**Who needs it and why**
- Rehabilitation clinics retrain walking after spinal injury. Therapists now move the legs by hand and tire within minutes.
- We are a start-up and want our first five machines in partner clinics this year.
- The product is a treadmill with body-weight support and a driven leg orthosis that walks the patient's legs.

**Patient**
- Up to 120 kg. Hip joints 860 to 960 mm above the belt, pelvis 290 to 380 mm wide.
- At least 100 mm of length setting in thigh and in shank.
- Arrives in a wheelchair up to 650 mm wide, pushed by a therapist.

**Walking**
- Belt speed up to 3 km/h.
- Hip from 20° back to 40° forward. Knee from 0 to 70°, never forced past straight.
- Hip: 50 N m continuous, 280 N m peak, 157°/s.
- Knee: 30 N m continuous, 160 N m peak, 245°/s.
- Up to 50 kg of body weight relieved, in steps of 10 kg or less, while the body rises and falls 50 mm.
- Hand support on both sides, settable from 700 to 800 mm above the belt, taking 600 N anywhere.

**Room and interfaces**
- Floor space 5.0 by 3.5 m with the entry open. Ceiling 3.1 m. Concrete floor, which may be drilled.
- Mass up to 500 kg.
- Our control cabinet has four 48 V motor outputs (3.2 A, 18 A peak), four analogue position inputs with a 10 V reference, an RS-232 port for the belt and a two-channel 24 V stop circuit.
- Mains 230 V. IEC 60601-1 applies.

**Making and cost**
- Five a year, from a small metalworking shop with one welder and no money for moulds or press tools.
- Aim: €40,000 a machine, without the cabinet.

# The design

### Who carries what

Three cases size the structure: a 120 kg patient whose legs give way (1.2 kN on the rope), a hip drive at 280 N m, and 600 N at the end of a handrail. The orthosis must never carry the patient. A rope takes body weight, and a separate linkage carries the orthosis and follows the pelvis.

The cabinet has four motor outputs. Two hips and two knees use them all, so weight relief and every setting must work by hand.

### Choices at the brief's limits

| Question | Chosen | Rejected | Why it loses |
|---|---|---|---|
| Leg drive | Ball screw on a lever | Strain-wave gear on the joint | At 160:1 and 70%, a 0.187 N m motor gives 21 N m; the hip needs 50 |
| Pelvis guide | Parallelogram, arms 450 long | Plain vertical slide, pads 290 apart | 315 N hanging 0.7 m ahead loads each pad with 760 N; at friction 0.15 that is 230 N of drag |
| Gate hinge | Own post, 1,037 right of centre | Right rear rail post | The left hip would swing on 839 mm, to 414 left of centre; the left rail's inside is at 329 |
| Weight relief | Plate stack | Powered winch | Needs a fifth motor output |
| Mast | Anchored to the floor | Ballasted foot | With a foot reaching 0.5 m, 1.2 kN hangs 1.11 m beyond its edge and needs about 270 kg over the mast, which breaks the mass limit |

### Letting the wheelchair in

The patient enters from behind, where the linkage stands, so the linkage hangs on a gate. From its own post the left hip swings to 259 mm left of centre and clears the rail. The hinge pin is 40 mm thick: 315 N at 1.05 m gives 330 N m and 53 MPa, before the gate's own weight.

A crank screw shuts the latch. It reaches 11 mm past the start of the far ear on a 1.25 mm pitch, so the gate opens only after nine turns. A switch in the latch lets legs and belt run only while it is shut.

The ramp rises 262 mm over 2,100, about 1 in 8. At 1 in 12 the machine would be over 5 m long. The chair is pushed, but could roll back with a heavy patient, so the ramp must be 3,000 long: 1 in 11.5.

### Floating the pelvis

Two aluminium arms let the hip axis move from 780 to 1,080 mm above the belt. A gas spring of 990 N on a 143 mm lever carries 990 × 143 / 450 = 315 N, or 32 kg, at the arms' ends.

The side frames slide on two square cross tubes and are set by handwheels. The pads then stand 244 to 424 mm apart.

### One drive, four times

A 150 W motor turns a ball nut through a 1.6:1 belt. The 12 × 4 screw does not turn; it runs into a guide cylinder.

- Thrust: 0.187 × 1.6 × 2π / 0.004 × 0.93 = 437 N. At the motor's peak of 1.05 N m it is 2.45 kN.
- Screw speed: 7,590 / 1.6 × 4 / 60 = 316 mm/s.
- Levers: 115 mm at the hip and 70 at the knee.

| Joint | Best place | Worst place in the asked range |
|---|---|---|
| Hip | 50 N m, 280 peak | 41 N m, 230 peak, at 40° forward |
| Knee | 31 N m, 173 peak | 25 N m, 141 peak, straight |

A 120 kg patient's shank and foot weigh about 7.5 kg. With 2 kg of orthosis, about 0.25 m below the knee, they need 23 N m when held level.

The hip lever sits on the upper thigh tube. The knee drive spans the outer thigh and outer shank tubes, so length settings leave both geometries alone. An angular contact pair carries the nut, and ball bearings carry joints and pivots. Polyurethane buffers end both strokes.

Inner leg tubes are 35 × 25 × 2.5. The full 280 N m would bend one to 280,000 / 2,530 = 111 MPa. The welded outer ones, 40 × 30 × 2, would see 95, where weld heat leaves 6061 about 115 to yield; their welds must be worked out for fatigue before release. Index holes every 10 mm set the length.

### Rope, stack and rails

Twelve 4.9 kg plates hang on the rope's second branch; a pin selects how many. They travel 70 mm each way, and past that the rope holds the patient. A hand winch lifts him from the chair.

The 80 × 4 mast sees 1,930 N m, or about 70 MPa. The spreader bar, 25 × 3, sees 1,200 × 330 / 4 = 99 N m, or 97 MPa.

Each handrail stands on two grooved rods. With 600 N at the rail's front end, one rod carries 740 N on a 180 mm crank: 133 N m. That is 67 MPa in the 30 × 20 crank and 50 at the rod's 30 mm groove core.

### What a five-a-year shop can make

| Pieces | Material | Process | What it asks of the shape |
|---|---|---|---|
| Gate, posts, mast, jib | Mild steel | Sawn tube, laser-cut plate, welded, powder coated | Vents in closed gate tubes; lugs reamed after welding |
| Rail rods, cranks | Mild steel | Turned, laser cut, welded, zinc plated | Grooves cut from both ends |
| Leg tubes, brackets | 6061-T6 | Sawn, laser cut, welded except at the hip, anodised | Knee bearing seats bored in line after welding |
| Back support, side frames, nut housings | 6061-T6 | Milled | Related seats cut in one set-up |
| Axles, pivot bolts, nut sleeves | 42CrMo4 | Turned, hardened, ground | Plain round seats |
| Cuff pipes | 42CrMo4 tube | Bent, then hardened | One 90° bend |
| Cuff hoops | 6061-T6 | Rolled flat bar | Constant section |
| Belt hoods | PA12 | Laser sintered | No tool needed |
| Rope sheaves, hinge bushes | Acetal | Turned | Round |
| Boards | Plywood | Routed | Flat |
| Harness, bands | Fabric | Cut, sewn | Flat patterns |

Treadmill, ramp, motors, screws, bearings, gas spring, winch, hooks and connectors are bought. At five machines a year and €40,000 each, a treadmill of our own would not pay back.

### Cables

A junction box behind the pelvis feeds one cable to each joint. Each joint's header lacks a different pin, and a peg blanks that place in its plug, so plugs cannot be swapped. The main loom runs under the lower arm and the gate, loops past the hinge and ends in a socket on the gate's post. A button on the box and a switch on each rail open both stop channels.

### Assembly and service

Treadmill, gate post and gate come first, then latch, rail posts, linkage and pelvis frame. Drives are built on the bench and pinned in with the legs. Handrails, mast and harness follow. A drive comes out once its motor leads are off and two pivot bolts and four spacers are drawn, and a cuff comes off with one lever.

### Check against the brief

- **120 kg patient:** missed in a fall as drawn, and to be tested once mended. The spreader bar has 2.4 to yield. To catch him after a 70 mm drop it must be 35 × 4: 99,000 / 2,720 = 36 MPa at rest, or 6.5 to yield. Mast and rope sag an estimated 35 mm under him, so the drop makes 1 + √(1 + 2 × 70 / 35) = 3.2 times the load. The mast has only 235 / 70 = 3.4 to yield, and must be tested for the catch too; its floor anchors are still to be worked out for it. Its foot plate bends between mast and anchors: 1,930,000 / 260 × 90 / 7,680 = 87 MPa at rest, but above yield in the catch, so it must be 20 thick, not 12. The stack's crosshead takes the same pull: 1,200 × 112.5 / 1,536 = 88 MPa in its neck at rest, but above yield in the catch. It must be 20 thick, not 12, which gives 32 at rest.
- **Hip height:** met, 780 to 1,080 mm. At the lift's ends an estimated 80 N stays on the wearer.
- **Pelvis width:** the pads set from 244 to 424 mm, but the target is missed below 339 with the cuffs supplied. There the thighs need calf-size cuffs, an extra pair still to be made.
- **Leg lengths:** met, 120 mm in the thigh and 110 in the shank.
- **Wheelchair:** missed for a chair that is 650 mm wide at rail height. The rails stand 658 apart, but the bolt heads under them only 650, which leaves no clearance. The cranks must stand at 15° to the rails, not 25°; that sets heads and grips 59 mm further apart. Narrower chairs reach the hoist rope, where the side boards begin, 550 apart.
- **Belt speed:** met, 4 km/h.
- **Hip range:** met, −25 to 45°.
- **Knee range:** 0 to 80° at the joint, but missed with both cuffs set fully back, where their clamps meet at an estimated 61°. The knee is turned by hand after each fitting. A cross pin near the front end of each calf pipe must keep the clamps apart up to 70°; its place, and whether full calves then still fit, are to be worked out.
- **Never past straight:** missed. The buffer may give an estimated 2° at peak thrust. A run into it at full speed takes the knee further: 0.5 mm of play and 3 of give, on a 57 mm lever, make 3.5°. Each knee must get a fixed stop at straight. It takes the blow in the buffer's place and with less give, so screw, pivots and brackets must be worked out for it, and tested at full speed too.
- **Torque:** missed at the ends of the range, as tabled. Longer levers would cost speed. For both, motors and cabinet current must grow: can you raise it, or will these values do?
- **Joint speed:** 157 and 257°/s at the motor's no-load 7,590 rpm. Missed at rated torque, where it turns at about 7,000: 145 and 237°/s.
- **Peak hip torque in the cross tubes:** to be tested. At the widest setting, bending alone would give about 330 MPa at the screw holes, above yield. The tubes also resist in twist, which should take much of it. That is no proof: they must be of steel with 1.5 × 330 = 495 MPa yield.
- **Relief:** met for load and step, 59 kg in 4.9 kg steps. Steadiness is to be tested: ±25 mm at 1.3 steps a second accelerates the plates by 1.7 m/s², a 17% swing.
- **Hand support:** met, 656 to 906 mm in 50 mm steps with the gate latched; 72 MPa in the rail at midspan. Pushed sideways at the front end, at the highest setting, one rod takes 835 N on 423 mm: 133 MPa, against 235 to yield. One groove lower, the left rail's crank would meet the latch.
- **Floor space, ceiling:** met, about 4.1 × 2.9 m (4.95 with the longer ramp) and 2.81 m high. Side frames set wider than 420 apart are wound in before the gate opens.
- **Mass:** 445 kg by estimate, or 463 as changed, against 500. That is too close for an estimate, so the first machine must be weighed.
- **Cabinet and mains:** motor outputs, position inputs, belt port and 230 V match. Open is the stop circuit: does it also have inputs for the latch switch's two outputs?
- **IEC 60601-1:** to be tested. The treadmill is not specified as medical, so its insulation and leakage current come first.
- **Cost:** not costed; the parts list must be priced before release. One drive design for four joints, a bought treadmill and tool-free processes serve it.

The model that follows lacks these changes. Ramp, spreader bar, mast foot, crosshead, crank angle, cross tubes, knee stops, calf pipe pins and the extra thigh cuffs hold up its release, and so do the sums for leg welds and floor anchors, the pricing, and your answers on torque, speed and the stop circuit. Whether five machines reach clinics this year stays open until this work and the tests are scheduled.

design.py (build123d, millimetres) builds the pieces and their assembly, and ends with product, the parts list, where each made piece names the folder of its shop programs. Its other words: bodies: what moves as one, the first standing still; joins: how the copies of a body hold; joints: a tree, each at 0 in the pose drawn; stops: copies that meet at the end of a range; loops: pins that close a linkage; couples: gears, screws, belts and cables; followers: pushed along until they touch; springs: their two ends; cables: drawn only; order: each copy with the way it comes from, and how far; show: about six seconds of the product at work; stands: false if it is held, hung or bolted down; mounted: what a wall, door or bench holds; carries: the load of its use; yearly: how many are made in a year; spec: the ratings, loads, sizes and flows of such a product; drives: what moves each axis; tools: tool points with their payload; harnesses: wires and cables with their ends, holds and runs, cut to length. Part 1 of 5:

FILE: design.py
"""Driven gait orthosis on a treadmill: railing, weight relief, swing gate with parallelogram, pelvis frame and two driven legs."""

from contextlib import contextmanager
from math import atan2, cos, degrees, dist, hypot, pi, radians, sin, sqrt, tan

from build123d import *


# ---- Pose. x is forward and y the wearer's left; a leg's angles are hip flexion and knee flexion.
HIP_X, HIP_Z, LEG_Y = -10, 1130, 225
SIDES = {"right": -1, "left": 1}
POSE = {"right": (-14, 27), "left": (16, 16)}
HIP_RANGE, KNEE_RANGE = (-25, 45), (0, 80)
THIGH, THIGH_RANGE = 390, (350, 470)
SHANK, SHANK_RANGE = 355, (275, 385)  # knee to lowest cuff
WIDTH_RANGE = (-60, 30)  # each side: 300 to 480 between the side frames, and 56 less between their pads; under 395 the thighs take cuffs of the calf's size, and under 340 smaller ones
ARM_DIP, LIFT_RANGE = 4, (-13, 26)  # the pelvis sinks 100 and rises 200

# ---- Threads, ISO 261, and their holes
PITCH = {3: 0.5, 4: 0.7, 5: 0.8, 6: 1, 8: 1.25, 10: 1.5, 12: 1.75}
CORE = {3: 2.5, 4: 3.3, 5: 4.2, 6: 5, 8: 6.8, 10: 8.5, 12: 10.2}
CLEAR = {3: 3.4, 4: 4.5, 5: 5.5, 6: 6.6, 8: 9, 10: 11, 12: 13}
WASHER = {8: (8.4, 16, 1.6), 12: (13, 24, 2.5)}  # ISO 7089
LEAD_IN, SUNK_HEAD = 0.5, 2.24

# ---- Treadmill and railing
BELT_Z, BELT_W, BELT_T, SLAT = 250, 580, 20, 50  # height above the floor
DRUM_X, DRUM_R, DRUM_SHAFT, NIP_GAP = (-850, 800), 90, 30, 4  # the chassis follows the belt round both drums
DRUM_Z = BELT_Z - BELT_T - DRUM_R
DECK_X, DECK_Y, DECK_Z = (-1000, 950), (293, 490), 253
BOARD_X, BOARD_Y, BOARD_T, BOARD_R = (60, 930), (275, 680), 22, 60
BOARD_SCREWS = [(x, 390) for x in (150, 840)]
END_BOARD_X, END_BOARD, END_BOARD_SCREWS = -876, (48, 650, 12), [(0, y) for y in (-305, 305)]  # it covers the rear nip, 3 above the belt
RAMP_L, RAMP_W, RAMP_LIP, RAMP_KERB, RAMP_SCREWS = 2100, 800, 99, 40, [(50, y) for y in (-340, 340)]
SOCKET_Z, SOCKET_SCREWS, SOCKET_PAD = 300, (-41, 41), (100, 50, 8)
SERIAL_PORT, SERIAL_SHELL = (-440, 120), 6  # the D-sub 9 socket of the treadmill's speed controller, in its rear face
POST_X, POST_Y = (-540, 495), 425
FOOT_D, FOOT_T, FOOT_BOLTS = 112, 10, [(x, y) for x in (-30, 30) for y in (-30, 30)]
POST_D, POST_WALL, POST_H = 55, 3, 460
COLLAR_D, COLLAR_H, COLLAR_SPIGOT = 60, 110, 10
ROD_D, ROD_Z, GROOVE_PITCH, GROOVES, GROOVE_R, GROOVE_DEPTH = 35, (580, 1000), 50, 8, 4, 2.5
LOCK_Z, LOCK_FORK, LOCK_WALL, LOCK_TURN = 655, (32, 22, 70), 3, 50
BOLT_D, BOLT_L, CAM_R, CAM_THROW, CAM_PAST, LEVER_T, LEVER_L = 14, 21, 11, 6, 1, 15, 190  # bolt with its cup, and cam
BOLT_NOSE, CUP_D, CUP_L, CUP_HEAD, CUP_GAP = 5, 11, 14, 2, 0.8
SPRING_D, SPRING_WIRE, SPRING_COILS, SPRING_FREE, SPRING_SHUT = 8.5, 1.4, 6, 19.5, BOLT_L - BOLT_NOSE - CUP_HEAD  # 18 N/mm
LOCK_X, BOLT_FREE = ROD_D / 2 - GROOVE_DEPTH + BOLT_L + CAM_R + CAM_THROW, CAM_THROW - CAM_PAST + CUP_GAP
RAIL_BUFFER = (40, 70)  # in each post's foot; it stops the rod with 30 left under the crank
CRANK_L, CRANK_W, CRANK_T, CRANK_TURN = 180, 30, 20, 25
RAIL_D, RAIL_WALL, RAIL_X, RAIL_Z = 40, 2, (-600, 900), 1086
RAIL_Y = POST_Y - CRANK_L * sin(radians(CRANK_TURN))
SADDLE, STUB_D, RAIL_CHEEK_W, RAIL_CHEEK_T, RAIL_BOLT = (150, 40, 5), 30, 34, 4, 20
RAIL_SHIM = 0.5  # on each side of a stub: room for zinc, powder and the scatter of welding, shimmed once the rail is on
RAIL_FORK = STUB_D + 2 * RAIL_SHIM
STUB_H = RAIL_Z - RAIL_D / 2 - SADDLE[2] - ROD_Z[1] - CRANK_T
SWITCH_X, SWITCH = {"left": 205, "right": 790}, (70, 24, 18)  # the stop switches on the rails

# ---- Gate and parallelogram
ARM_L, ARM_W, ARM_H, ARM_ENDS, ARM_GAP = 450, 40, 25, (15, 70), 290  # the arms' noses end the lift on the holder
FRONT_PIVOT = (-444, 1348)
REAR_PIVOT = (FRONT_PIVOT[0] - ARM_L * cos(radians(ARM_DIP)), FRONT_PIVOT[1] + ARM_L * sin(radians(ARM_DIP)))
ARM_PIN, BUSH_D, BUSH_L, BUSH_FLANGE, ARM_FORK, ARM_LUG_T = 12, 16, 14, 1.7, 44, 6  # the flanges leave end play for the scatter of the bar's width
GATE_TUBE, GATE_WALL, GATE_R, LUG_REACH = 40, 2, 4, 30
GATE_X = REAR_PIVOT[0] - LUG_REACH - GATE_TUBE / 2
# The hinge stands on a post of its own, far enough to the right for the orthosis to swing out between the rails with its legs hanging.
GATE_POST, GATE_POST_WALL, GATE_SOLE, GATE_SOLE_T, GATE_STAY_L, GATE_STAY_Z = 80, 4, 120, 8, 495, 140
FLANGE, FLANGE_BOLTS = (190, 150, 12), [(x, z) for x in (-75, 75) for z in (-55, 55)]
WING_L, WING_TURN, GATE_SWING = 900, 45, 100
HINGE_AT = (GATE_X + WING_L * sin(radians(WING_TURN)), -DECK_Y[1] - FLANGE[2] - GATE_STAY_L - GATE_POST / 2)
WING_Y = HINGE_AT[1] + WING_L * cos(radians(WING_TURN))
BEAM_L = POST_Y - GATE_TUBE / 2 - WING_Y
HINGE_Z, HINGE_D, HINGE_WALL, HINGE_H, HINGE_PIN = 1060, 55, 3, 350, 40
HINGE_SEAT, HINGE_BUSH_L, HINGE_FLANGE, HINGE_CAP_T = 50, 40, 5, 5
REST_T, PEG_D, PEG_H, PEG_REACH, PIN_FOOT = 12, 25, 50, 120, 8
REST_Z = HINGE_Z - HINGE_FLANGE - REST_T
HINGE_PIN_L = PIN_FOOT + REST_T + HINGE_H + 2 * HINGE_FLANGE + 1
PEG_TURN = 90 + WING_TURN + GATE_SWING
STILE_Z, STILE_L, STILE_STOP_Z = 665, 740, 685
LATCH_Z, LATCH_D, LATCH_H, SLIDE, SLIDE_L, SLIDE_PAD_T = 925, 50, 40, 45, 90, 8
SLIDE_X = GATE_X + GATE_TUBE / 2 + GATE_WALL - SLIDE / 2  # its knob draws the slide against the stile's front
OUTRIGGER_L = POST_X[0] - SLIDE_X - SLIDE / 2
KNUCKLE_Y, KNUCKLE_R, EAR_Y, EAR_END, EAR_T, LATCH_GAP = -33, 8, 38, 72, 8, 1
LATCH_CRANK, LATCH_BEND, LATCH_GRIP, LATCH_THREAD = (45, 40, 40), 12, 20, 14  # the crank screw's stem, throw and handle; its length under the collar
GATE_SWITCH_Y, GATE_SWITCH = 59, (12, 50)
GAS_BASE, GAS_LUG, GAS_PIN, GAS_EYE, GAS_LUG_T = 240, (150, -32), 8, 10, 5
GAS_STROKE = 100  # 3 are left at each of the arms' stops
CLEVIS_SCREWS = (-20, 20)
HOLDER_X, HOLDER_Z, HOOK_RISE = (-390, -325), (1095.8, 1315.5), 22
CHEEK_SCREWS = [(-376, z) for z in (1120, 1215, 1295)]
PLUNGER_Z = 1245

# ---- Pelvis
SUPPORT_X, SUPPORT_Z, SUPPORT_T = (-360, -250), (1110, 1345), 30
HANGER_D, HANGERS = 10, [(-345, 1135), (-345, 1275)]
CROSS_X, CROSS_Z, CROSS, CROSS_WALL, CROSS_L, CROSS_SCREW = -245, (1200, 1320), 30, 3, 350, 15
CROSS_SEAT, CROSS_POCKET = (40, 48, 42), CROSS + 0.2  # the boss round each tube's pocket, as wide as the sleeves leave room for
SLEEVE, SLEEVE_WALL, SLEEVE_L, SLEEVE_R, WIDTH_STOP_Y = 35, 2, 155, 3.5, 130
CROSS_CORE, CROSS_BLOCK_L, STOP_NUT_L = CROSS - 2 * CROSS_WALL - 0.3, 70, 55
SPINDLE_D, SPINDLE_L, SPINDLE_NUT_L, SPINDLE_SCREW = 12, 116, 20, 27
NUT_PIN_Y = (CROSS_L - SPINDLE_NUT_L) / 2
PAD_POST_X, PAD_POST, PAD_POST_L, TONGUE_H = -325, 30, 280, 60
TONGUE = PAD_POST - 4.3  # it fits in the pad post
POST_KNOB_Z, PAD_SLOT_Z = 1380, (1447, 1585)
PAD_W, PAD_H, PAD_T, FOAM_T = 130, 195, 18, 10
BACK_PAD, HIP_PAD = (-155, 1467), (-144, 1250)
PAD_ARM_D, PAD_ARM_L, STEM_D, STEM_L, STEM_SOCKET = 28, 95, 16, 95, 62
STEM_KNOB, STEM_TRAVEL, STEM_GROOVE, DOG_D = 83, (-21, 20), (4.4, 2.5), 4  # a knob on the far side bears in a groove with closed ends
CHEST_BELT_Z, CHEST_BELT_TILT, HIP_BELT_Z, BELT_LAP = 1455, 8, 1201, 45
# Behind each pad board a plate shuts the belt into a groove: the groove's height and depth, and the heights of the screws
PAD_BACKS = {"Back": (CHEST_BELT_Z - BACK_PAD[1], 9, (-58, 34)), "Hip": (HIP_BELT_Z - HIP_PAD[1], 2, (-12, 48))}
PAD_GROOVE_W, PAD_PLATE_W, PAD_SCREW_Y, HIP_STEMS, HIP_STEM_D, HIP_STEM_WALL = 52, 70, 25, (-10, 42), 22, 6
FRAME_T, FRAME_SLOPE = 30, ((-138, 55), (-176, 215))  # the side frame's sizes are taken from the hip axis
FRAME_OUTLINE = [(-28, -10), (-28, 30), (-60, 45), (-136, 45), *FRAME_SLOPE, (-262, 215), (-262, 50), (-332, 50), (-332, 24), (-262, 24), (-170, -8), (-105, -24), (-38, -24)]
FRAME_WINDOWS = [[(-250, 108), (-208, 108), (-208, 58), (-153, 58), (-184, 200), (-208, 200), (-208, 162), (-250, 162)], [(-185, 14), (-105, -11), (-72, -11), (-72, 32), (-185, 32)]]
GUARD_W, GUARD_T, GUARD_SCREWS = (115, 175), 3, (25, 140)
GUARD_H = dist(*FRAME_SLOPE)

# ---- Junction box
BOX_OUTLINE = [(-433, 1358), (-433, 1178), (-410, 1098), (-325, 1098), (-325, 1358)]
BOX_Y, BOX_BACK_T, BOX_DEPTH, BOX_T = -ARM_FORK / 2 - ARM_LUG_T, 2, 45, 1.5
BOX_PILLARS = [(-423, 1348), (-335, 1348), (-423, 1215), (-335, 1250)]
STOP_BUTTON, PILLAR_SPIGOT = (-358, 1226), 5.5
PCB_ORIGIN, PCB_T, PCB_LIFT = (-367, 1101), 1.6, 10
PCB_OUTLINE = [(-39, 0), (39, 0), (39, 104), (-59, 104), (-59, 76)]
PCB_HOLES = [(-39, 28), (34, 26), (34, 99), (-54, 99)]
TIE_TAB, TIE_Z = 1033, 1045
JOINT_PLUGS, LOOM_PLUGS, STOP_PLUG = (-27, -9, 9, 27), (44, 70), (9, 92)
LOOM_TIE, LOOM_SCREWS, LOOM_STAY_T = (-262, 1080), [(-300, 1155), (-285, 1170)], 3
MINI_FIT_PITCH, MINI_FIT_PEG = 4.2, 6.6  # Molex 5569 headers

# ---- Legs. A link's sizes are (forward, up) from its joint.
OUTER, OUTER_WALL, INNER, INNER_WALL, LINER_T, LINER_L = (40, 30), 2, (35, 25), 2.5, 0.4, 65  # walls and liners
INDEX_D, INDEX_PITCH, STOP_SLOT = 6.1, 10, 10
STOP_SCREW_L, STOP_DOG, STOP_GROOVE, STOP_GAP = 12, (7, 2.5), (7.5, 1.4), 0.2  # the short dog of an ISO 4028 M10, its groove, and the gap to the groove's floor
TUBE_START, THIGH_TOP, THIGH_LOCK = 28, 225, 205
INNER_THIGH = (-312, -70)
SHANK_END, SHANK_LOCK, INNER_SHANK = -205, -185, (-405, -112)
HEAD_R, HEAD_T, HIP_PLUG = 21, 25, 55
FORK, PLATE_T, BRACKET_T, LUG_R = 30, 5, 8, 14
CHEEK_R, CHEEK_T, HIP_CHEEK_L, KNEE_CHEEK_L = 24, 13, 66, 75
HIP_CHEEK_SCREWS, HIP_CHEEK_DOWELS, DOWEL_D = [(38, 0), (56, -14), (56, 14)], [(41, -14), (41, 14)], 5
SIDE_PAD_T, SIDE_CUSHION_T = 10, 5
JOINT_BEARING, EYE_BEARING, NUT_BEARING = (15, 32, 9), (10, 26, 12), (25, 37, 7)  # 6002, 3000 and 71805
JOINT_SEAT, EYE_SEAT = ((outer - 0.02, width) for _, outer, width in (JOINT_BEARING, EYE_BEARING))  # N7
NUT_SEAT, AXLE_THREAD = NUT_BEARING[1] + 0.02, 11  # the nut bearings slide in, H7
CAP_PILOT = 2  # a joint's bearings lie this deep in their seats, which centre the sensor cap too
BEARING_FACE, SENSOR_BORE = FORK / 2 + CHEEK_T - CAP_PILOT, (6.05, 10)
AXLE_HEAD, CAP_D, CAP_H, CAP_SCREWS = 8, 46, 13, [(19.5 * cos(radians(a)), 19.5 * sin(radians(a))) for a in (0, 120, 240)]
HIP_ANCHOR, HIP_LEVER, LEVER_BOLTS = (-345, 0), (-40, -108), (-84, -112)
ANCHOR_SCREWS, ANCHOR_DOWELS = [(-311, 37), (-285, 37)], [(-323, 37), (-273, 37)]
KNEE_ANCHOR, KNEE_LEVER, KNEE_MOTOR_TURN = (62, 287), (58, 40), 25
PIVOT_D, PIVOT_FLANGE, BOLT_SEAT = 14, (18, 1.5), EYE_BEARING[0] - 0.01
PIVOT_FORKS = {"Pivot": FORK / 2 + BRACKET_T, "Lever": INNER[1] / 2 + PLATE_T}  # from the middle to a fork's outer face
FRAME_CLIP, THIGH_CLIP, CLIP_REACH, CLIP_BORE = (-200, 28), (0, 180), 10, 8

# ---- Ball screw drive, along z from its rear pivot
BARREL_D, BARREL_NECK, BARREL_END, BARREL_COLLAR, GUIDE_BORE, GUIDE_FLOOR = 40, 138, 142, 44, 18, 18
EYE_R, EYE_W, EYE_FLATS, ROD_EYE_W, ROD_EYE_L = 16.5, 22, 50, 16, 31.5
HOUSING, HOUSING_Z, HOUSING_SCREWS = 48, (BARREL_NECK + 0.2, 175), [(x, y) for x in (-19.5, 19.5) for y in (-19.5, 19.5)]  # the collar stands proud, so the cap clamps it
NUT_SEATS, LOCKNUT_H = (149, 163), 6
MOTOR_X, MOTOR_Z, MOTOR_D, MOTOR_L = 51.6, 170, 40, 71
MOTOR_SCREWS = [(11 * cos(radians(a)), 11 * sin(radians(a))) for a in (90, 270)]  # RE 40 face: M3 on 22, pilot 15
PULLEY_BEARING, PULLEY_BEARING_Z, PULLEY_RIM_Z, PULLEY_SCREW_Z = (10, 15, 4), 180.5, 179, 188  # 6700
MOTOR_PILOT, NOSE_BOSS, NOSE_FLANGE = (15, 2), 17, (29, 2)
TEETH_Z, TEETH_W, NUT_TEETH, MOTOR_TEETH, BELT_PITCH, TOOTH_R, TOOTH_DEPTH = 181, 10, 32, 20, 5, 1.6, 2.2  # HTD 5M
NUT_Z, NUT_D, NUT_FLANGE, SCREW_D, LEAD = (166, 193, 201), 22, 42, 12, 4  # SFU1204
NUT_SCREWS = [(16 * cos(radians(a)), 16 * sin(radians(a))) for a in (45, 135, 225, 315)]
SCREW_REACH = {"hip": 222, "knee": 181}  # from the rod eye's centre to the end of the ball track
LEDGE_BORE, LEDGE_Z = SCREW_D + 1, NUT_Z[0] - 9  # the nut sleeve's ledge lies the tip buffer's whole stroke behind the ball nut
CYLINDERS = {"hip": ("Long guide cylinder", 28), "knee": ("Guide cylinder", 0)}  # and how much further back its eye lies, for the longer stroke
BUFFER_D, BUFFER_T, TIP_NECK, TIP_GUIDE_L, TIP_FLATS = 15, 20, 8, 9, (13, 4)
EYE_BUFFER_D, EYE_BUFFER_BORE, EYE_BUFFER_T, THRUST_D, THRUST_T = 22, SCREW_D - 0.4, 8, 23, 3
TIP_NECK_L = WASHER[8][2] + BUFFER_T
NUT_RIM, MOTOR_RIM, HOOD_T, HOOD_Z, HOOD_SCREWS = 53, 34, 1.5, (195.5, 207.5), [(32, -12.5), (32, 12.5)]

# ---- Cuffs, belts and harness
CUFF_Y, CUFF_R, THIGH_CUFF, CALF_CUFF = {"Thigh": 102, "Calf": 93, "Ankle": 93}, {"Thigh": 68, "Calf": 52, "Ankle": 38}, 130, -135
CUFF_SPREAD = {"Thigh": 28, "Calf": 34, "Ankle": 12}  # the straight across a cuff, which gives its size: 148, 118 and 72 wide inside the padding
CUFF_HALF = {limb: r + CUFF_SPREAD[limb] / 2 for limb, r in CUFF_R.items()}
CUFF_FLAT, BAND_W, WEB_T, CUFF_PAD_T, CUFF_TILT = 20, 50, 2, 5, 10
HOOP_W, HOOP_T, HOOP_GAP, HOOP_TIP = 50, {"Thigh": 6, "Calf": 5, "Ankle": 4}, 7, 12
SWIVEL, SWIVEL_T, SWIVEL_PIN, SWIVEL_PLAY = (26, 50), 5, 7, 0.2
BAND_CLAMP, BAND_SCREWS, BAND_LAP = (18, BAND_W, 3), [(0, z) for z in (-16, 16)], 45
BLOCK, BLOCK_BORE, BLOCK_CLAMP, SLIT = (32, 40, 36), 12, 25.5, 1.5
BLOCK_SCREWS = [(u, -14) for u in (-9, 9)]  # along the pipe, and up: both lie in the block's lower jaw
PIPE_D, PIPE_WALL, PIPE_LEG, PIPE_BEND, FLAG_REACH, FLAG_T = 16, 3, 130, 32, 36, 15
FLAG_HEEL = 17  # a flag's front seam lies by the tube's corner
PIPE_SEAT = PIPE_D + 0.1  # room for hardening and zinc; the clamp's slit takes it up
PIPE_ACROSS = {"Cuff pipe": 203, "Ankle pipe": 122}  # thigh and calf cuff are clamped on the leg's outside, which leaves them room to come up to its tube
CUFF_TRAVEL = {"Thigh": ((-55, 20.5), (-9.5, 54)), "Calf": ((-71, 3.5), (-27.5, 45)), "Ankle": ((-11, 60.5), (-26, 42))}  # forward, and inward
SLING_AT, SLING_H, SLING_L, LIFTER_W = (148, -313), 76, 100, 30
LIFTER_TOP, LIFTER_LAP, LIFTER_BUCKLE, LIFTER_TAIL, LIFTER_Y = (0, -42), 45, 80, 45, CUFF_HALF["Calf"] - 2 * WEB_T
LIFTER_L, LIFTER_LEAN = dist(LIFTER_TOP, SLING_AT), degrees(atan2(SLING_AT[0] - LIFTER_TOP[0], LIFTER_TOP[1] - SLING_AT[1]))
VEST_X, VEST_Y, VEST_Z, VEST_R, VEST_T = (-112, 205), 160, (1290, 1530), 105, 5
VEST_CORNERS = (VEST_X[0] + VEST_R, VEST_X[1] - VEST_R), VEST_Y - VEST_R
GIRTH_W, LEG_STRAP_R, LEG_STRAP_Z, BACK_STRAP, BACK_STRAP_Z, BACK_STRAP_TURN = 38, 173, 1215, (44, 310), 1370, 135
LEG_STRAP_RISE, LEG_TAB_L = 150, 115
GIRTH_Z, CHEST_GIRTH_Z = (1310, 1352), 1445
FRONT_STRAP, FRONT_STRAP_Z, FRONT_STRAP_TURN, BINDING_W = (25, 150), 1361, 55, 12
HIP_BELT_CORNER = (-14, 73, 99)
TRUNK_BELTS = {"Chest": (372, VEST_Y + 7, VEST_R), "Hip": (298, 170, 130)}  # inside: from the groove to the front, half width, and front corners
ROPE_X, HOOK_Z, HOOK_L, HOOK_WIRE, SPREADER_D, SPREADER_WALL, SPREADER_LUG = 60, 1925, 90, 8, 25, 3, 32
HOOK_W, RING_WIRE, RING_BAR, RING_H = 36, 6, 56, 45
DROP_L, DROP_W = 130, 16  # a sewn sling and a second hook keep the spreader 220 above the wearer's head
RISER_W, RISER_LAP, RISER_TAIL, RISER_FOLD_R = 25, 60, 20, 6
RING_Z = HOOK_Z + (HOOK_WIRE + RING_WIRE) / 2
SHOULDER_PAD, GUSSET, GUSSET_TURN = (36, 170, 5), (44, 92), 58
RISERS = {"Harness riser": (1, 23, 32, GUSSET_TURN), "Rear riser": (-1, 27, 212, BACK_STRAP_TURN)}  # in front or behind, its lean, from the ring to its buckle, and its place round the vest
HOOK_Y = VEST_Y + WEB_T + RING_WIRE / 2
SPREADER_L = 2 * HOOK_Y + 30

# ---- Weight relief
MAST_X, MAST, MAST_WALL, MAST_H, MAST_FOOT, MAST_FOOT_T = -1550, 80, 4, 2400, 320, 12
JIB_TURN = 22  # mast and jib are turned about the harness rope, to stand left of the ramp
JIB_T, JIB_RISE, SHEAVE_D, SHEAVE_PIN, ROPE_D = 5, 14, 100, 16, 5
ROPE_R = (SHEAVE_D + ROPE_D) / 2
HOIST_PAD_T, HOIST_TURNS, SPLICE = 12, (-1080, 420), 500  # the harness sinks 520 to a wheelchair, and rises 200
HOIST_Z, HOIST_REACH, HOIST_DRUM, HOIST_SCREWS = 1200, 65, 25, [(y, z) for y in (-22, 22) for z in (-75, 75)]
ROPE_FEED = radians(HOIST_DRUM + ROPE_D / 2)
HEAD_SHEAVE = (MAST_X + MAST / 2 + HOIST_PAD_T + HOIST_REACH - HOIST_DRUM - ROPE_D / 2 + ROPE_R, MAST_H - 10)
TIP_SHEAVE = (ROPE_X - ROPE_R, HEAD_SHEAVE[1] + (ROPE_X - ROPE_R - HEAD_SHEAVE[0]) * tan(radians(JIB_RISE)))
REAR_SHEAVE = (MAST_X - 100, HEAD_SHEAVE[1])
WEIGHT_X = REAR_SHEAVE[0] - ROPE_R
JIB_WEB_L, KEEPER_D, KEEPER_REACH = 1280, 8, 60
KEEPERS = ((TIP_SHEAVE, 0), (HEAD_SHEAVE, 110), (HEAD_SHEAVE, 170), (REAR_SHEAVE, 180))  # each at its angle round a sheave
WEIGHT, WEIGHT_T, WEIGHTS, WEIGHT_Z, STACK_TRAVEL = (100, 330), 20, 12, 640, 70  # 5 kg a plate; in walking the stack floats midway
GUIDE_D, GUIDES, GUIDE_STUD, BUMPER_D, BUMPER_H = 20, [(0, y) for y in (-110, 110)], 27, 50, 25
WEIGHT_ROD, WEIGHT_ROD_Z, WEIGHT_ROD_L, ROD_HOLES, ROD_WAY = (6, 25), 250, 1000, 40, (12, 28)
SELECTOR_D, SELECTOR_L = 10, 105
SHELF, SHELF_T, SHELF_NECK = (160, 360), 12, 64
SHELF_Z, CROSSHEAD_Z = WEIGHT_Z - STACK_TRAVEL - BUMPER_H - SHELF_T, WEIGHT_Z + WEIGHTS * WEIGHT_T + STACK_TRAVEL + BUMPER_H
SHROUD_T, SHROUD_LEG, SHROUD_H = 1.5, 145, CROSSHEAD_Z - SHELF_Z + 24
SHROUD_SCREWS = [(x, way * (CROSSHEAD_Z - SHELF_Z) / 2) for x in (-50, 50) for way in (-1, 1)]


# ---- Features that many pieces share
UP = (Align.CENTER, Align.CENTER, Align.MIN)
X, Y, Z = Vector(1, 0, 0), Vector(0, 1, 0), Vector(0, 0, 1)


def frame(origin, z=Z, x=None):
    """A place whose own z and x point the given ways."""
    return Location(Plane(origin, x_dir=x or (Y if abs(Vector(z).X) > 0.9 else X), z_dir=z))


def turned(point, angle):
    a = radians(angle)
    return point[0] * cos(a) - point[1] * sin(a), point[0] * sin(a) + point[1] * cos(a)


def boss(at, along, d, length, mode=Mode.ADD):
    with Locations(Plane(at, z_dir=along)):
        Cylinder(d / 2, length, align=UP, mode=mode)


def bore(at, along, d, depth):
    boss(at, along, d, depth, Mode.SUBTRACT)


def blind(at, along, d, depth):
    """A drilled hole that ends in the drill's point."""
    bore(at, along, d, depth)
    with Locations(Plane(Vector(at) + along * depth, z_dir=along)):
        Cone(d / 2, 0, 0.3 * d, align=UP, mode=Mode.SUBTRACT)


def tapped(at, along, d, depth):
    blind(at, along, CORE[d], depth + 3 * PITCH[d])
    bore(at, along, d, depth)


def sink(at, along, d, depth=LEAD_IN):
    """A 90 degree lead-in or countersink at the mouth of a hole of diameter d."""
    with Locations(Plane(at, z_dir=along)):
        Cone(d / 2 + depth, d / 2, depth, align=UP, mode=Mode.SUBTRACT)


def countersink(at, along, d):
    """The seat of an ISO 10642 screw in its clearance hole."""
    sink(at, along, CLEAR[d], sunk_depth(d))


def sunk_depth(d):
    return (SUNK_HEAD * d - CLEAR[d]) / 2


def block(xs, ys, zs, mode=Mode.ADD):
    with Locations((sum(xs) / 2, sum(ys) / 2, sum(zs) / 2)):
        Box(abs(xs[1] - xs[0]), abs(ys[1] - ys[0]), abs(zs[1] - zs[0]), mode=mode)


def discs(spots, d, mode=Mode.ADD):
    with Locations(*spots):
        Circle(d / 2, mode=mode)


def holes(spots, d):
    discs(spots, d, Mode.SUBTRACT)


def slot(a, b, width, mode=Mode.ADD):
    with Locations(((a[0] + b[0]) / 2, (a[1] + b[1]) / 2)):
        SlotCenterToCenter(dist(a, b), width, rotation=degrees(atan2(b[1] - a[1], b[0] - a[0])), mode=mode)


def outline(corners, radius, mode=Mode.ADD):
    """A polygon, anticlockwise, with every corner rounded."""
    with BuildSketch() as shape:
        Polygon(*corners, align=None)
        fillet(shape.vertices(), radius)
    add(shape.sketch, mode=mode)


def wrapped(circles, mode=Mode.ADD):
    """The outline that a band takes anticlockwise round circles (x, y, r); a negative r is a hollow corner."""
    tangents = []
    for a, b in zip(circles, circles[1:] + circles[:1]):
        way = Vector(b[0] - a[0], b[1] - a[1])
        lean = (a[2] - b[2]) / way.length
        out = way.normalized() * lean + way.normalized().cross(Z) * sqrt(1 - lean**2)
        tangents.append((Vector(*a[:2]) + out * a[2], Vector(*b[:2]) + out * b[2]))
    with BuildSketch() as shape:
        with BuildLine():
            for (start, end), (following, _) in zip(tangents, tangents[1:] + tangents[:1]):
                Line(start, end)
                TangentArc(end, following, tangent=end - start)
        make_face()
    add(shape.sketch, mode=mode)


def spun(corners, mode=Mode.ADD):
    """Revolves corners (diameter, z) about z; a third number chamfers that corner."""
    plain = [Vector(c[0] / 2, c[1]) for c in corners]
    points = []
    for k, (corner, here) in enumerate(zip(corners, plain)):
        beside = (plain[k - 1], plain[(k + 1) % len(plain)])
        points += [here + (other - here).normalized() * corner[2] for other in beside] if len(corner) > 2 else [here]
    with BuildSketch(Plane.XZ) as half:
        Polygon(*points, align=None)
    revolve(half.sketch, Axis.Z, mode=mode)


def ring(inner, outer, z0, z1, edge=0.3):
    spun([(inner, z0, edge), (outer, z0, edge), (outer, z1, edge), (inner, z1, edge)])


def box_tube(size, wall, z0, z1, r=0):
    with BuildSketch(Plane.XY.offset(z0)) as section:
        for inset, mode in ((0, Mode.ADD), (wall, Mode.SUBTRACT)):
            if r > inset:
                RectangleRounded(size[0] - 2 * inset, size[1] - 2 * inset, r - inset, mode=mode)
            else:
                Rectangle(size[0] - 2 * inset, size[1] - 2 * inset, mode=mode)
    extrude(section.sketch, z1 - z0)


def hexagon(flats, z0, z1, mode=Mode.ADD):
    with BuildSketch(Plane.XY.offset(z0)) as section:
        RegularPolygon(flats / 2, 6, major_radius=False)
    extrude(section.sketch, z1 - z0, mode=mode)


def strap(course, width, t):
    """A strip on edge. course: start, heading, then straights and bends (angle, inner radius); the thickness lies to the left."""
    start, heading, *moves = course
    here, edges = Vector(*start), []
    left = lambda: Vector(*turned((0, 1), heading))
    edges.append(Edge.make_line(here, here + left() * t))
    for move in moves:
        if isinstance(move, tuple):
            angle, r = move
            reach = r + t if angle > 0 else -r
            centre = here + left() * reach
            for arm in (reach, reach - t):
                edges.append(Edge.make_three_point_arc(*(centre - Vector(*turned((0, arm), heading + angle * k / 2)) for k in range(3))))
            heading += angle
            here = centre - left() * reach
        else:
            run = Vector(*turned((move, 0), heading))
            edges += [Edge.make_line(p, p + run) for p in (here, here + left() * t)]
            here += run
    edges.append(Edge.make_line(here, here + left() * t))
    extrude(Face(Wire.combine(edges, 1e-5)[0]), width / 2, both=True)


def gas_length(lift):
    return dist(turned(GAS_LUG, lift - ARM_DIP), (0, -GAS_BASE))


def pulley_d(teeth):
    return round(teeth * BELT_PITCH / pi - 1.14, 1)


# ---- Railing
def make_side_board():
    with BuildPart() as p:
        with BuildSketch():
            with Locations((sum(BOARD_X) / 2, sum(BOARD_Y) / 2)):
                RectangleRounded(BOARD_X[1] - BOARD_X[0], BOARD_Y[1] - BOARD_Y[0], BOARD_R)
            holes([(POST_X[1], POST_Y)], FOOT_D + 4)
            holes(BOARD_SCREWS, CLEAR[6])
        extrude(amount=BOARD_T)
        for x, y in BOARD_SCREWS:
            countersink((x, y, BOARD_T), -Z, 6)
    return p.part


def make_end_board():
    with BuildPart() as p:
        with BuildSketch():
            RectangleRounded(*END_BOARD[:2], 8)
            holes(END_BOARD_SCREWS, CLEAR[6])
        extrude(amount=END_BOARD[2])
        for x, y in END_BOARD_SCREWS:
            countersink((x, y, END_BOARD[2]), -Z, 6)
    return p.part


def make_post_foot():
    with BuildPart() as p:
        with BuildSketch():
            Circle(FOOT_D / 2)
            holes(FOOT_BOLTS, CLEAR[10])
            holes([(0, 0)], RAIL_BUFFER[0] - 0.5)
        extrude(amount=FOOT_T)
    return p.part


def make_post_tube():
    with BuildPart() as p:
        Cylinder(POST_D / 2, POST_H - COLLAR_H - FOOT_T, align=UP)
        Hole(POST_D / 2 - POST_WALL)
    return p.part


def make_post_collar():
    spigot, guide = POST_D - 2 * POST_WALL - 0.4, ROD_D + 0.25
    with BuildPart() as p:
        spun([(guide, -COLLAR_SPIGOT), (spigot, -COLLAR_SPIGOT, 1), (spigot, 0), (COLLAR_D, 0), (COLLAR_D, COLLAR_H, 3), (guide, COLLAR_H, 1)])
        bore((COLLAR_D / 2, 0, LOCK_Z - DECK_Z - POST_H + COLLAR_H), -X, BOLT_D + 0.25, 16)
    return p.part


def make_lock_fork():
    depth, width, height = LOCK_FORK
    with BuildPart() as p:
        block((-width / 2, width / 2), (0, depth), (-height / 2, height / 2))
        block((LOCK_WALL - width / 2, width / 2 - LOCK_WALL), (LOCK_WALL, depth), (-height, height), Mode.SUBTRACT)
        bore((0, 0, 0), Y, BOLT_D + 0.5, LOCK_WALL)
        bore((-width / 2, LOCK_X - COLLAR_D / 2, 0), X, 6, width)
    return p.part


def make_lock_bolt():
    """Its cone sits in a groove of the post rod. Shut, the cup bars its way back; open, it clicks from groove to groove."""
    tail = BOLT_L - CUP_HEAD - CUP_GAP
    with BuildPart() as p:
        spun([(0, 0.3), (3, 0.3), (7.4, GROOVE_DEPTH), (BOLT_D, 3.5), (BOLT_D, tail, 0.3), (CUP_D, tail), (CUP_D, BOLT_NOSE), (0, BOLT_NOSE)])
    return p.part


def make_lock_cup():
    """Slides in the bolt, and passes the spring's thrust on to the cam."""
    skirt, pocket = CUP_D - 0.1, SPRING_D + 0.5
    with BuildPart() as p:
        spun([(0, 0), (BOLT_D, 0, 0.3), (BOLT_D, -CUP_HEAD), (skirt, -CUP_HEAD), (skirt, -CUP_L, 0.3), (pocket, -CUP_L), (pocket, -CUP_HEAD), (0, -CUP_HEAD)])
    return p.part


def make_lock_spring():
    """It presses with 100 N while the lever is shut, and takes up the play and the scatter of the welded fork."""
    with BuildPart() as p:
        Cylinder(SPRING_D / 2, SPRING_SHUT, align=UP)
        Hole(SPRING_D / 2 - SPRING_WIRE)
    return p.part


def make_lock_lever():
    """The cam shuts nine degrees past centre, so the spring's thrust keeps it shut."""
    heel = LOCK_X - COLLAR_D / 2 - LOCK_WALL
    with BuildPart() as p:
        with BuildSketch():
            wrapped([(14, heel - 2.5, 2.5), (7, 15, -4.2), (-CAM_THROW, CAM_PAST, CAM_R), (-26, -60, -20), (POST_D / 2 - LOCK_X + 8, -LEVER_L, 8), (1, -70, 12)])
        extrude(amount=LEVER_T)
        Hole(3.1)
    return p.part


def groove_heights():
    return [LOCK_Z - ROD_Z[0] + (k - 1) * GROOVE_PITCH for k in range(GROOVES)]


def make_post_rod():
    length = ROD_Z[1] - ROD_Z[0]
    with BuildPart() as p:
        spun([(0, 0), (ROD_D, 0, 1), (ROD_D, length, LEAD_IN), (0, length)])
        with Locations(*[(0, 0, z) for z in groove_heights()]):
            Torus(ROD_D / 2 - GROOVE_DEPTH + GROOVE_R, GROOVE_R, mode=Mode.SUBTRACT)
    return p.part


def make_rail_crank():
    with BuildPart() as p:
        with BuildSketch():
            slot((0, 0), (CRANK_L, 0), CRANK_W)
        extrude(amount=CRANK_T)
    return p.part


def make_rail_stub():
    with BuildPart() as p:
        spun([(0, 0), (STUB_D, 0), (STUB_D, STUB_H, 2), (0, STUB_H)])
        bore((0, -STUB_D / 2, STUB_H - RAIL_BOLT), Y, 8.2, STUB_D)
    return p.part


def make_rail_saddle():
    with BuildPart() as p:
        with BuildSketch():
            RectangleRounded(*SADDLE[:2], 8)
        extrude(amount=SADDLE[2])
    return p.part


def make_rail_cheek():
    """Two of these under a saddle take the stub between them."""
    with BuildPart() as p:
        with BuildSketch():
            Circle(RAIL_CHEEK_W / 2)
            Rectangle(RAIL_CHEEK_W, RAIL_BOLT, align=(Align.CENTER, Align.MIN))
            holes([(0, 0)], CLEAR[8])
        extrude(amount=RAIL_CHEEK_T)
    return p.part


def make_handrail():
    with BuildPart() as p:
        Cylinder(RAIL_D / 2, RAIL_X[1] - RAIL_X[0], align=UP)
        Hole(RAIL_D / 2 - RAIL_WALL)
    return p.part


# ---- Gate and parallelogram
def gate_tube(length):
    with BuildPart() as p:
        box_tube((GATE_TUBE, GATE_TUBE), GATE_WALL, 0, length, GATE_R)
        bore((-GATE_TUBE / 2, 0, 70), X, 4, GATE_WALL)  # vent for welding
    return p.part


def mitre(z, way):
    """Cuts a gate tube for the corner between beam and wing; way points along z into the metal."""
    lean = radians(WING_TURN / 2)
    split(bisect_by=Plane((0, 0, z), z_dir=(-sin(lean), 0, way * cos(lean))))


def make_gate_beam():
    with BuildPart() as p:
        add(gate_tube(BEAM_L + GATE_TUBE))
        mitre(BEAM_L, -1)
    return p.part


def make_gate_wing():
    with BuildPart() as p:
        box_tube((GATE_TUBE, GATE_TUBE), GATE_WALL, -GATE_TUBE, WING_L - HINGE_D / 2, GATE_R)
        mitre(0, 1)
    return p.part


def make_gate_stile():
    with BuildPart() as p:
        box_tube((GATE_TUBE, GATE_TUBE), GATE_WALL, 0, STILE_L, GATE_R)
        bore((0, -GATE_TUBE / 2, STILE_STOP_Z - STILE_Z), Y, CLEAR[6], GATE_TUBE)
    return p.part


def make_gate_upright():
    return gate_tube(ARM_GAP - GATE_TUBE)


def make_gate_outrigger():
    with BuildPart() as p:
        add(gate_tube(OUTRIGGER_L - 17))
        bore((-GATE_TUBE, 0, OUTRIGGER_L), X, LATCH_D, 2 * GATE_TUBE)
    return p.part


def make_latch_slide():
    """Carries the outrigger on the stile, so that the latch follows a handrail that is set low."""
    with BuildPart() as p:
        box_tube((SLIDE, SLIDE), GATE_WALL, -SLIDE_L / 2, SLIDE_L / 2, GATE_R)
        bore((-SLIDE / 2, 0, 0), X, CLEAR[8], GATE_WALL)
    return p.part


def plate(size, r, spots=(), d=0):
    """A rectangular plate with rounded corners, and holes of one size."""
    with BuildPart() as p:
        with BuildSketch():
            RectangleRounded(*size[:2], r)
            if spots:
                holes(spots, d)
        extrude(amount=size[2])
    return p.part


def make_slide_pad():
    return plate((28, 28, SLIDE_PAD_T), 4, [(0, 0)], 8)


def lug(width, hole, t):
    with BuildPart() as p:
        with BuildSketch():
            Circle(width / 2)
            Rectangle(LUG_REACH, width, align=(Align.MAX, Align.CENTER))
            holes([(0, 0)], hole)
        extrude(amount=t)
    return p.part


def make_arm_lug():
    return lug(30, ARM_PIN, ARM_LUG_T)


def make_spring_lug():
    return lug(24, GAS_PIN, GAS_LUG_T)


def post_tube(length):
    with BuildPart() as p:
        box_tube((GATE_POST, GATE_POST), GATE_POST_WALL, 0, length, 8)
        bore((-GATE_POST / 2, 0, 40), X, 6, GATE_POST_WALL)  # vent for welding
    return p.part


def make_gate_post():
    return post_tube(REST_Z - GATE_SOLE_T)


def make_gate_stay():
    """Ties the gate's post to the treadmill."""
    return post_tube(GATE_STAY_L)


def make_gate_sole():
    return plate((GATE_SOLE, GATE_SOLE, GATE_SOLE_T), 15)


def make_stay_flange():
    return plate(FLANGE, 15, FLANGE_BOLTS, CLEAR[10])


def make_socket_pad():
    return plate(SOCKET_PAD, 5, [(u, 0) for u in SOCKET_SCREWS], 5)


def make_hinge_pin():
    with BuildPart() as p:
        spun([(0, 0), (HINGE_PIN, 0), (HINGE_PIN, HINGE_PIN_L, 2), (0, HINGE_PIN_L)])
        tapped((0, 0, HINGE_PIN_L), -Z, 10, 23)
    return p.part


def make_hinge_cap():
    with BuildPart() as p:
        Cylinder(HINGE_D / 2, HINGE_CAP_T, align=UP)
        Hole(CLEAR[10] / 2)
    return p.part


def make_hinge_sleeve():
    inside, seat = HINGE_D - 2 * HINGE_WALL, HINGE_BUSH_L + 1
    with BuildPart() as p:
        spun([(HINGE_SEAT, 0, LEAD_IN), (HINGE_D, 0), (HINGE_D, HINGE_H), (HINGE_SEAT, HINGE_H, LEAD_IN), (HINGE_SEAT, HINGE_H - seat), (inside, HINGE_H - seat), (inside, seat), (HINGE_SEAT, seat)])
    return p.part


def make_hinge_bush():
    running, tight = HINGE_PIN + 0.3, HINGE_SEAT + 0.1
    with BuildPart() as p:
        spun([(running, -HINGE_BUSH_L, 1), (tight, -HINGE_BUSH_L, 1), (tight, 0), (HINGE_D + 3, 0), (HINGE_D + 3, HINGE_FLANGE, LEAD_IN), (running, HINGE_FLANGE, LEAD_IN)])
    return p.part


PEG_AT = turned((PEG_REACH, (GATE_TUBE + PEG_D) / 2), PEG_TURN)


def make_gate_peg():
    """The lower wing meets it when the gate is open."""
    with BuildPart() as p:
        Cylinder(PEG_D / 2, PIN_FOOT + REST_T + PEG_H, align=UP)
    return p.part


def make_hinge_rest():
    """Caps the gate's post. Pin and peg pass through it, and are welded from below."""
    with BuildPart() as p:
        with BuildSketch():
            wrapped([(0, 0, 62), (*PEG_AT, 30)])
            holes([(0, 0)], HINGE_PIN + 0.2)
            holes([PEG_AT], PEG_D + 0.2)
        extrude(amount=REST_T)
    return p.part


def latch_half(way):
    """Half of the split sleeve, on the side of x that way gives, with half the height of the knuckle."""
    with BuildPart() as p:
        with BuildSketch():
            Circle(LATCH_D / 2)
            with Locations((0, (EAR_END + KNUCKLE_Y) / 2)):
                Rectangle(LATCH_GAP + 2 * EAR_T, EAR_END - KNUCKLE_Y)
            fillet([v for v in vertices() if abs(hypot(v.X, v.Y) - LATCH_D / 2) < 0.01 and abs(v.Y) > 1], 7.5)
            with Locations((way * (LATCH_GAP / 2 - LATCH_D), 0)):
                Rectangle(2 * LATCH_D, 3 * LATCH_D, mode=Mode.SUBTRACT)
            wrapped([(0, 0, ROD_D / 2 + 0.02), (-way * 10, 0, ROD_D / 2 + 2.6)], Mode.SUBTRACT)  # the lips flare, to lead the rod in
            discs([(0, KNUCKLE_Y)], 2 * KNUCKLE_R + LATCH_GAP)
            fillet(vertices().sort_by_distance((0, KNUCKLE_Y + KNUCKLE_R))[0], 7.5)
        extrude(amount=LATCH_H / 2, both=True)
        block((-LATCH_D, LATCH_D), (2 * KNUCKLE_Y, -13), (0, -way * LATCH_H), Mode.SUBTRACT)
        bore((0, KNUCKLE_Y, -LATCH_H), Z, GAS_PIN, 2 * LATCH_H)
    return p.part


def make_latch_shell():
    with BuildPart() as p:
        add(latch_half(-1))
        bore((0, EAR_Y, 0), -X, 8, LATCH_D)
        bore((0, GATE_SWITCH_Y, 0), -X, GATE_SWITCH[0], LATCH_D)
    return p.part


def make_latch_flap():
    """The crank screw passes through a closed hole in its ear, so it opens only when the screw is wound right out of the shell."""
    with BuildPart() as p:
        add(latch_half(1))
        bore((0, EAR_Y, 0), X, CLEAR[8], LATCH_D)
    return p.part


def make_latch_screw():
    """A crank with an M8 thread, measured from its collar's face. It frees the flap after nine turns; left slack, it hangs down and stays in."""
    stem, throw, handle = LATCH_CRANK
    with BuildPart() as p:
        with BuildLine():
            FilletPolyline((0, 0, -LATCH_GRIP), (0, 0, stem), (throw, 0, stem), (throw, 0, stem + handle), radius=LATCH_BEND)
        with BuildSketch(Plane.XY.offset(-LATCH_GRIP)):
            Circle(4)
        sweep()
        chamfer([face.edge() for face in p.faces().filter_by(GeomType.PLANE)], LEAD_IN)
    return p.part


def make_latch_collar():
    return spacer(8, 16, 10)


CLIP = {8: (6, 12, 0.7), 12: (9, 18.5, 1.1), 16: (12, 23, 1.3)}  # DIN 6799 by shaft: groove, outside, thickness
GRIP = {"arm": ARM_FORK + 2 * ARM_LUG_T + 0.3, "spring": GAS_EYE + 2 * GAS_LUG_T + 0.8, "latch": LATCH_H + 0.3, "sheave": MAST + 2 * JIB_T + 0.5}


def headed_pin(d, grip):
    groove, _, t = CLIP[d]
    shank, end = d - 0.04, -grip - t - 3
    with BuildPart() as p:
        spun([(0, 3), (d + 5, 3, LEAD_IN), (d + 5, 0), (shank, 0), (shank, -grip), (groove, -grip), (groove, -grip - t - 0.1), (shank, -grip - t - 0.1), (shank, end, 0.8), (0, end)])
    return p.part


def make_arm_pin():
    return headed_pin(ARM_PIN, GRIP["arm"])


def make_spring_pin():
    return headed_pin(GAS_PIN, GRIP["spring"])


def make_latch_pin():
    return headed_pin(GAS_PIN, GRIP["latch"])


def make_sheave_pin():
    return headed_pin(SHEAVE_PIN, GRIP["sheave"])


def make_lower_arm():
    with BuildPart() as p:
        block((-ARM_ENDS[0], ARM_L + ARM_ENDS[1]), (-ARM_W / 2, ARM_W / 2), (-ARM_H / 2, ARM_H / 2))
        for x in (0, ARM_L):
            bore((x, -ARM_W / 2, 0), Y, BUSH_D, ARM_W)
    return p.part


def make_upper_arm():
    with BuildPart() as p:
        add(make_lower_arm())
        for x in CLEVIS_SCREWS:
            tapped((GAS_LUG[0] + x, 0, -ARM_H / 2), Z, 6, 13)
    return p.part


def make_arm_bush():
    running = ARM_PIN + 0.02  # it closes to size as the bush is pressed in
    with BuildPart() as p:
        spun([(running, -BUSH_L), (BUSH_D + 0.04, -BUSH_L, LEAD_IN), (BUSH_D + 0.04, 0), (22, 0), (22, BUSH_FLANGE), (running, BUSH_FLANGE, 0.3)])
    return p.part


def make_spring_clevis():
    top, half = -GAS_LUG[1] - ARM_H / 2, GAS_EYE / 2 + 0.25
    with BuildPart() as p:
        with BuildSketch(Plane.XZ):
            wrapped([(0, 0, 10), (14.7, top - 10.5, -4.5), (26, top - 5, 1), (26, top - 1, 1), (-26, top - 1, 1), (-26, top - 5, 1), (-14.7, top - 10.5, -4.5)])
            holes([(0, 0)], GAS_PIN)
        extrude(amount=half + GAS_LUG_T, both=True)
        block((-30, 30), (-half, half), (-20, top - 6), Mode.SUBTRACT)
        for x in CLEVIS_SCREWS:
            bore((x, 0, 0), Z, CLEAR[6], top)
    return p.part


def make_upright_cheek():
    """Two of these and the holder make the front upright."""
    (x, top), front = FRONT_PIVOT, SUPPORT_X[0] - 10
    with BuildPart() as p:
        with BuildSketch():
            wrapped([(x, top, 14), (x + 6, 1180, 20), (x - 6, 1098, -20), (x, top - ARM_GAP, 14), (front, HOLDER_Z[0] + 6, 6), (front, top + 8, 6)])
            holes([(x, top), (x, top - ARM_GAP)], ARM_PIN)
            holes(CHEEK_SCREWS, CLEAR[6])
        extrude(amount=ARM_LUG_T)
    return p.part


def make_holder():
    with BuildPart() as p:
        block(HOLDER_X, (-ARM_FORK / 2, ARM_FORK / 2), HOLDER_Z)
        block((SUPPORT_X[0] - 0.3, 0), (-SUPPORT_T / 2 - 0.2, SUPPORT_T / 2 + 0.2), HOLDER_Z, Mode.SUBTRACT)
        with BuildSketch(Plane.XZ):
            for x, z in HANGERS:
                slot((x, z + 0.15), (x, z + HOOK_RISE), HANGER_D + 0.3)
                slot((x, z + HOOK_RISE), (HOLDER_X[1], z + HOOK_RISE), HANGER_D + 0.3)
        extrude(amount=ARM_FORK, both=True, mode=Mode.SUBTRACT)
        bore((HOLDER_X[0], 0, PLUNGER_Z), X, 12, 30)
        for x, z in CHEEK_SCREWS:
            for way in (-1, 1):
                tapped((x, way * ARM_FORK / 2, z), Y * -way, 6, 16)
    return p.part

# ---- Pelvis
def make_back_support():
    """Each cross tube lies in a pocket, on two M8 screws drawn to 16 kN. A seat stays shut to 250 N m; the hips ask 100 as rated,
    and their peak of 570 puts 14 kN in a screw."""
    (rear, front), (low, top), tongue = SUPPORT_X, SUPPORT_Z, TONGUE / 2
    with BuildPart() as p:
        with BuildSketch(Plane.XZ):
            Polygon((rear, low), (rear + 35, low), (front, CROSS_Z[0] - 25), (front, top), (rear, top), align=None)
            fillet(vertices(), 4)
            with Locations((PAD_POST_X, top)):
                RectangleRounded(2 * tongue, 2 * TONGUE_H, 2)
            for way in (-1, 1):
                slot((PAD_POST_X + way * (tongue + 6.5), top), (PAD_POST_X + way * (tongue + 6.5), top + 5), 13, Mode.SUBTRACT)
            outline([(rear + 28, 1150), (front - 42, 1190), (front - 42, 1322), (rear + 28, 1322)], 8, Mode.SUBTRACT)
            holes(HANGERS, HANGER_D)
        extrude(amount=SUPPORT_T / 2, both=True)
        with BuildSketch(Plane.XZ):
            with Locations(*[(front, z) for z in CROSS_Z]):
                RectangleRounded(CROSS_SEAT[0], CROSS_SEAT[2], 3, align=(Align.MAX, Align.CENTER))
        extrude(amount=CROSS_SEAT[1] / 2, both=True)
        for z in CROSS_Z:
            block((CROSS_X - CROSS / 2, front), (-CROSS_L / 2, CROSS_L / 2), (z - CROSS_POCKET / 2, z + CROSS_POCKET / 2), Mode.SUBTRACT)
        for way in (-1, 1):
            block(SUPPORT_X, (way * tongue, way * SUPPORT_T), (top, top + TONGUE_H), Mode.SUBTRACT)
            for z in CROSS_Z:
                tapped((CROSS_X - CROSS / 2, way * CROSS_SCREW, z), -X, 8, 21)
        for v in HIP_STEMS:
            tapped((front, 0, HIP_PAD[1] + v), -X, 8, 18)
        blind((rear, 0, PLUNGER_Z), X, 8.2, 10)
        bore((rear, 0, POST_KNOB_Z), X, 8, 60)
        for x, z in LOOM_SCREWS:
            tapped((x, -SUPPORT_T / 2, z), Y, 4, 8)
    return p.part


def make_loom_stay():
    """The main loom is tied to its foot"""
    with BuildPart() as p:
        with BuildSketch():
            x, z = LOOM_TIE
            wrapped([(*LOOM_SCREWS[0], 7), (x - 26, z + 30, -20), (x, z - 12, 6), (x - 14, z + 55, 20), (*LOOM_SCREWS[1], 7)])
            holes(LOOM_SCREWS, CLEAR[4])
        extrude(amount=LOOM_STAY_T)
    return p.part


def make_lower_cross_tube():
    with BuildPart() as p:
        box_tube((CROSS, CROSS), CROSS_WALL, -CROSS_L / 2, CROSS_L / 2, 2)
        for way in (-1, 1):
            bore((-CROSS / 2, 0, way * CROSS_SCREW), X, CLEAR[8], CROSS_WALL)
            bore((CROSS / 2, 0, way * CROSS_SCREW), -X, 14, CROSS_WALL)
            bore((0, CROSS / 2, way * NUT_PIN_Y), -Y, 4, CROSS_WALL)
    return p.part


def make_upper_cross_tube():
    with BuildPart() as p:
        add(make_lower_cross_tube())
        for way in (-1, 1):
            bore((0, CROSS / 2, way * WIDTH_STOP_Y), -Y, CLEAR[5], CROSS_WALL)
    return p.part


def make_cross_block():
    """The screws' heads pass the tube's front wall and bear on this, so that they clamp through solid metal"""
    with BuildPart() as p:
        with BuildSketch():
            RectangleRounded(CROSS_CORE, CROSS_CORE, 2)
        extrude(amount=CROSS_BLOCK_L / 2, both=True)
        for way in (-1, 1):
            bore((-CROSS / 2, 0, way * CROSS_SCREW), X, CLEAR[8], CROSS)
    return p.part


def make_stop_nut():
    """A plug that takes a width stop's screw. It is pushed in flush with the cross tube's end, and pinned there"""
    with BuildPart() as p:
        with BuildSketch(Plane.XY.offset(CROSS_L / 2 - NUT_PIN_Y)):
            RectangleRounded(CROSS_CORE, CROSS_CORE, 2)
        extrude(amount=-STOP_NUT_L)
        blind((CROSS_CORE / 2, 0, 0), -X, 4, 6)
        tapped((CROSS_CORE / 2, 0, WIDTH_STOP_Y - NUT_PIN_Y), -X, 5, 12)
    return p.part


def width_sleeve():
    with BuildPart() as p:
        box_tube((SLEEVE, SLEEVE), SLEEVE_WALL, -SLEEVE_L, 0, SLEEVE_R)
    return p.part


def make_lower_sleeve():
    return width_sleeve()


def width_slot():
    """The stop screw's slot, cut through a sleeve's top."""
    middle = WIDTH_STOP_Y - LEG_Y - FRAME_T / 2
    with BuildSketch(Plane.YZ) as window:
        slot((0, middle - WIDTH_RANGE[1] + 0.25), (0, middle - WIDTH_RANGE[0] - 0.25), 9)
    extrude(window.sketch, SLEEVE, mode=Mode.SUBTRACT)
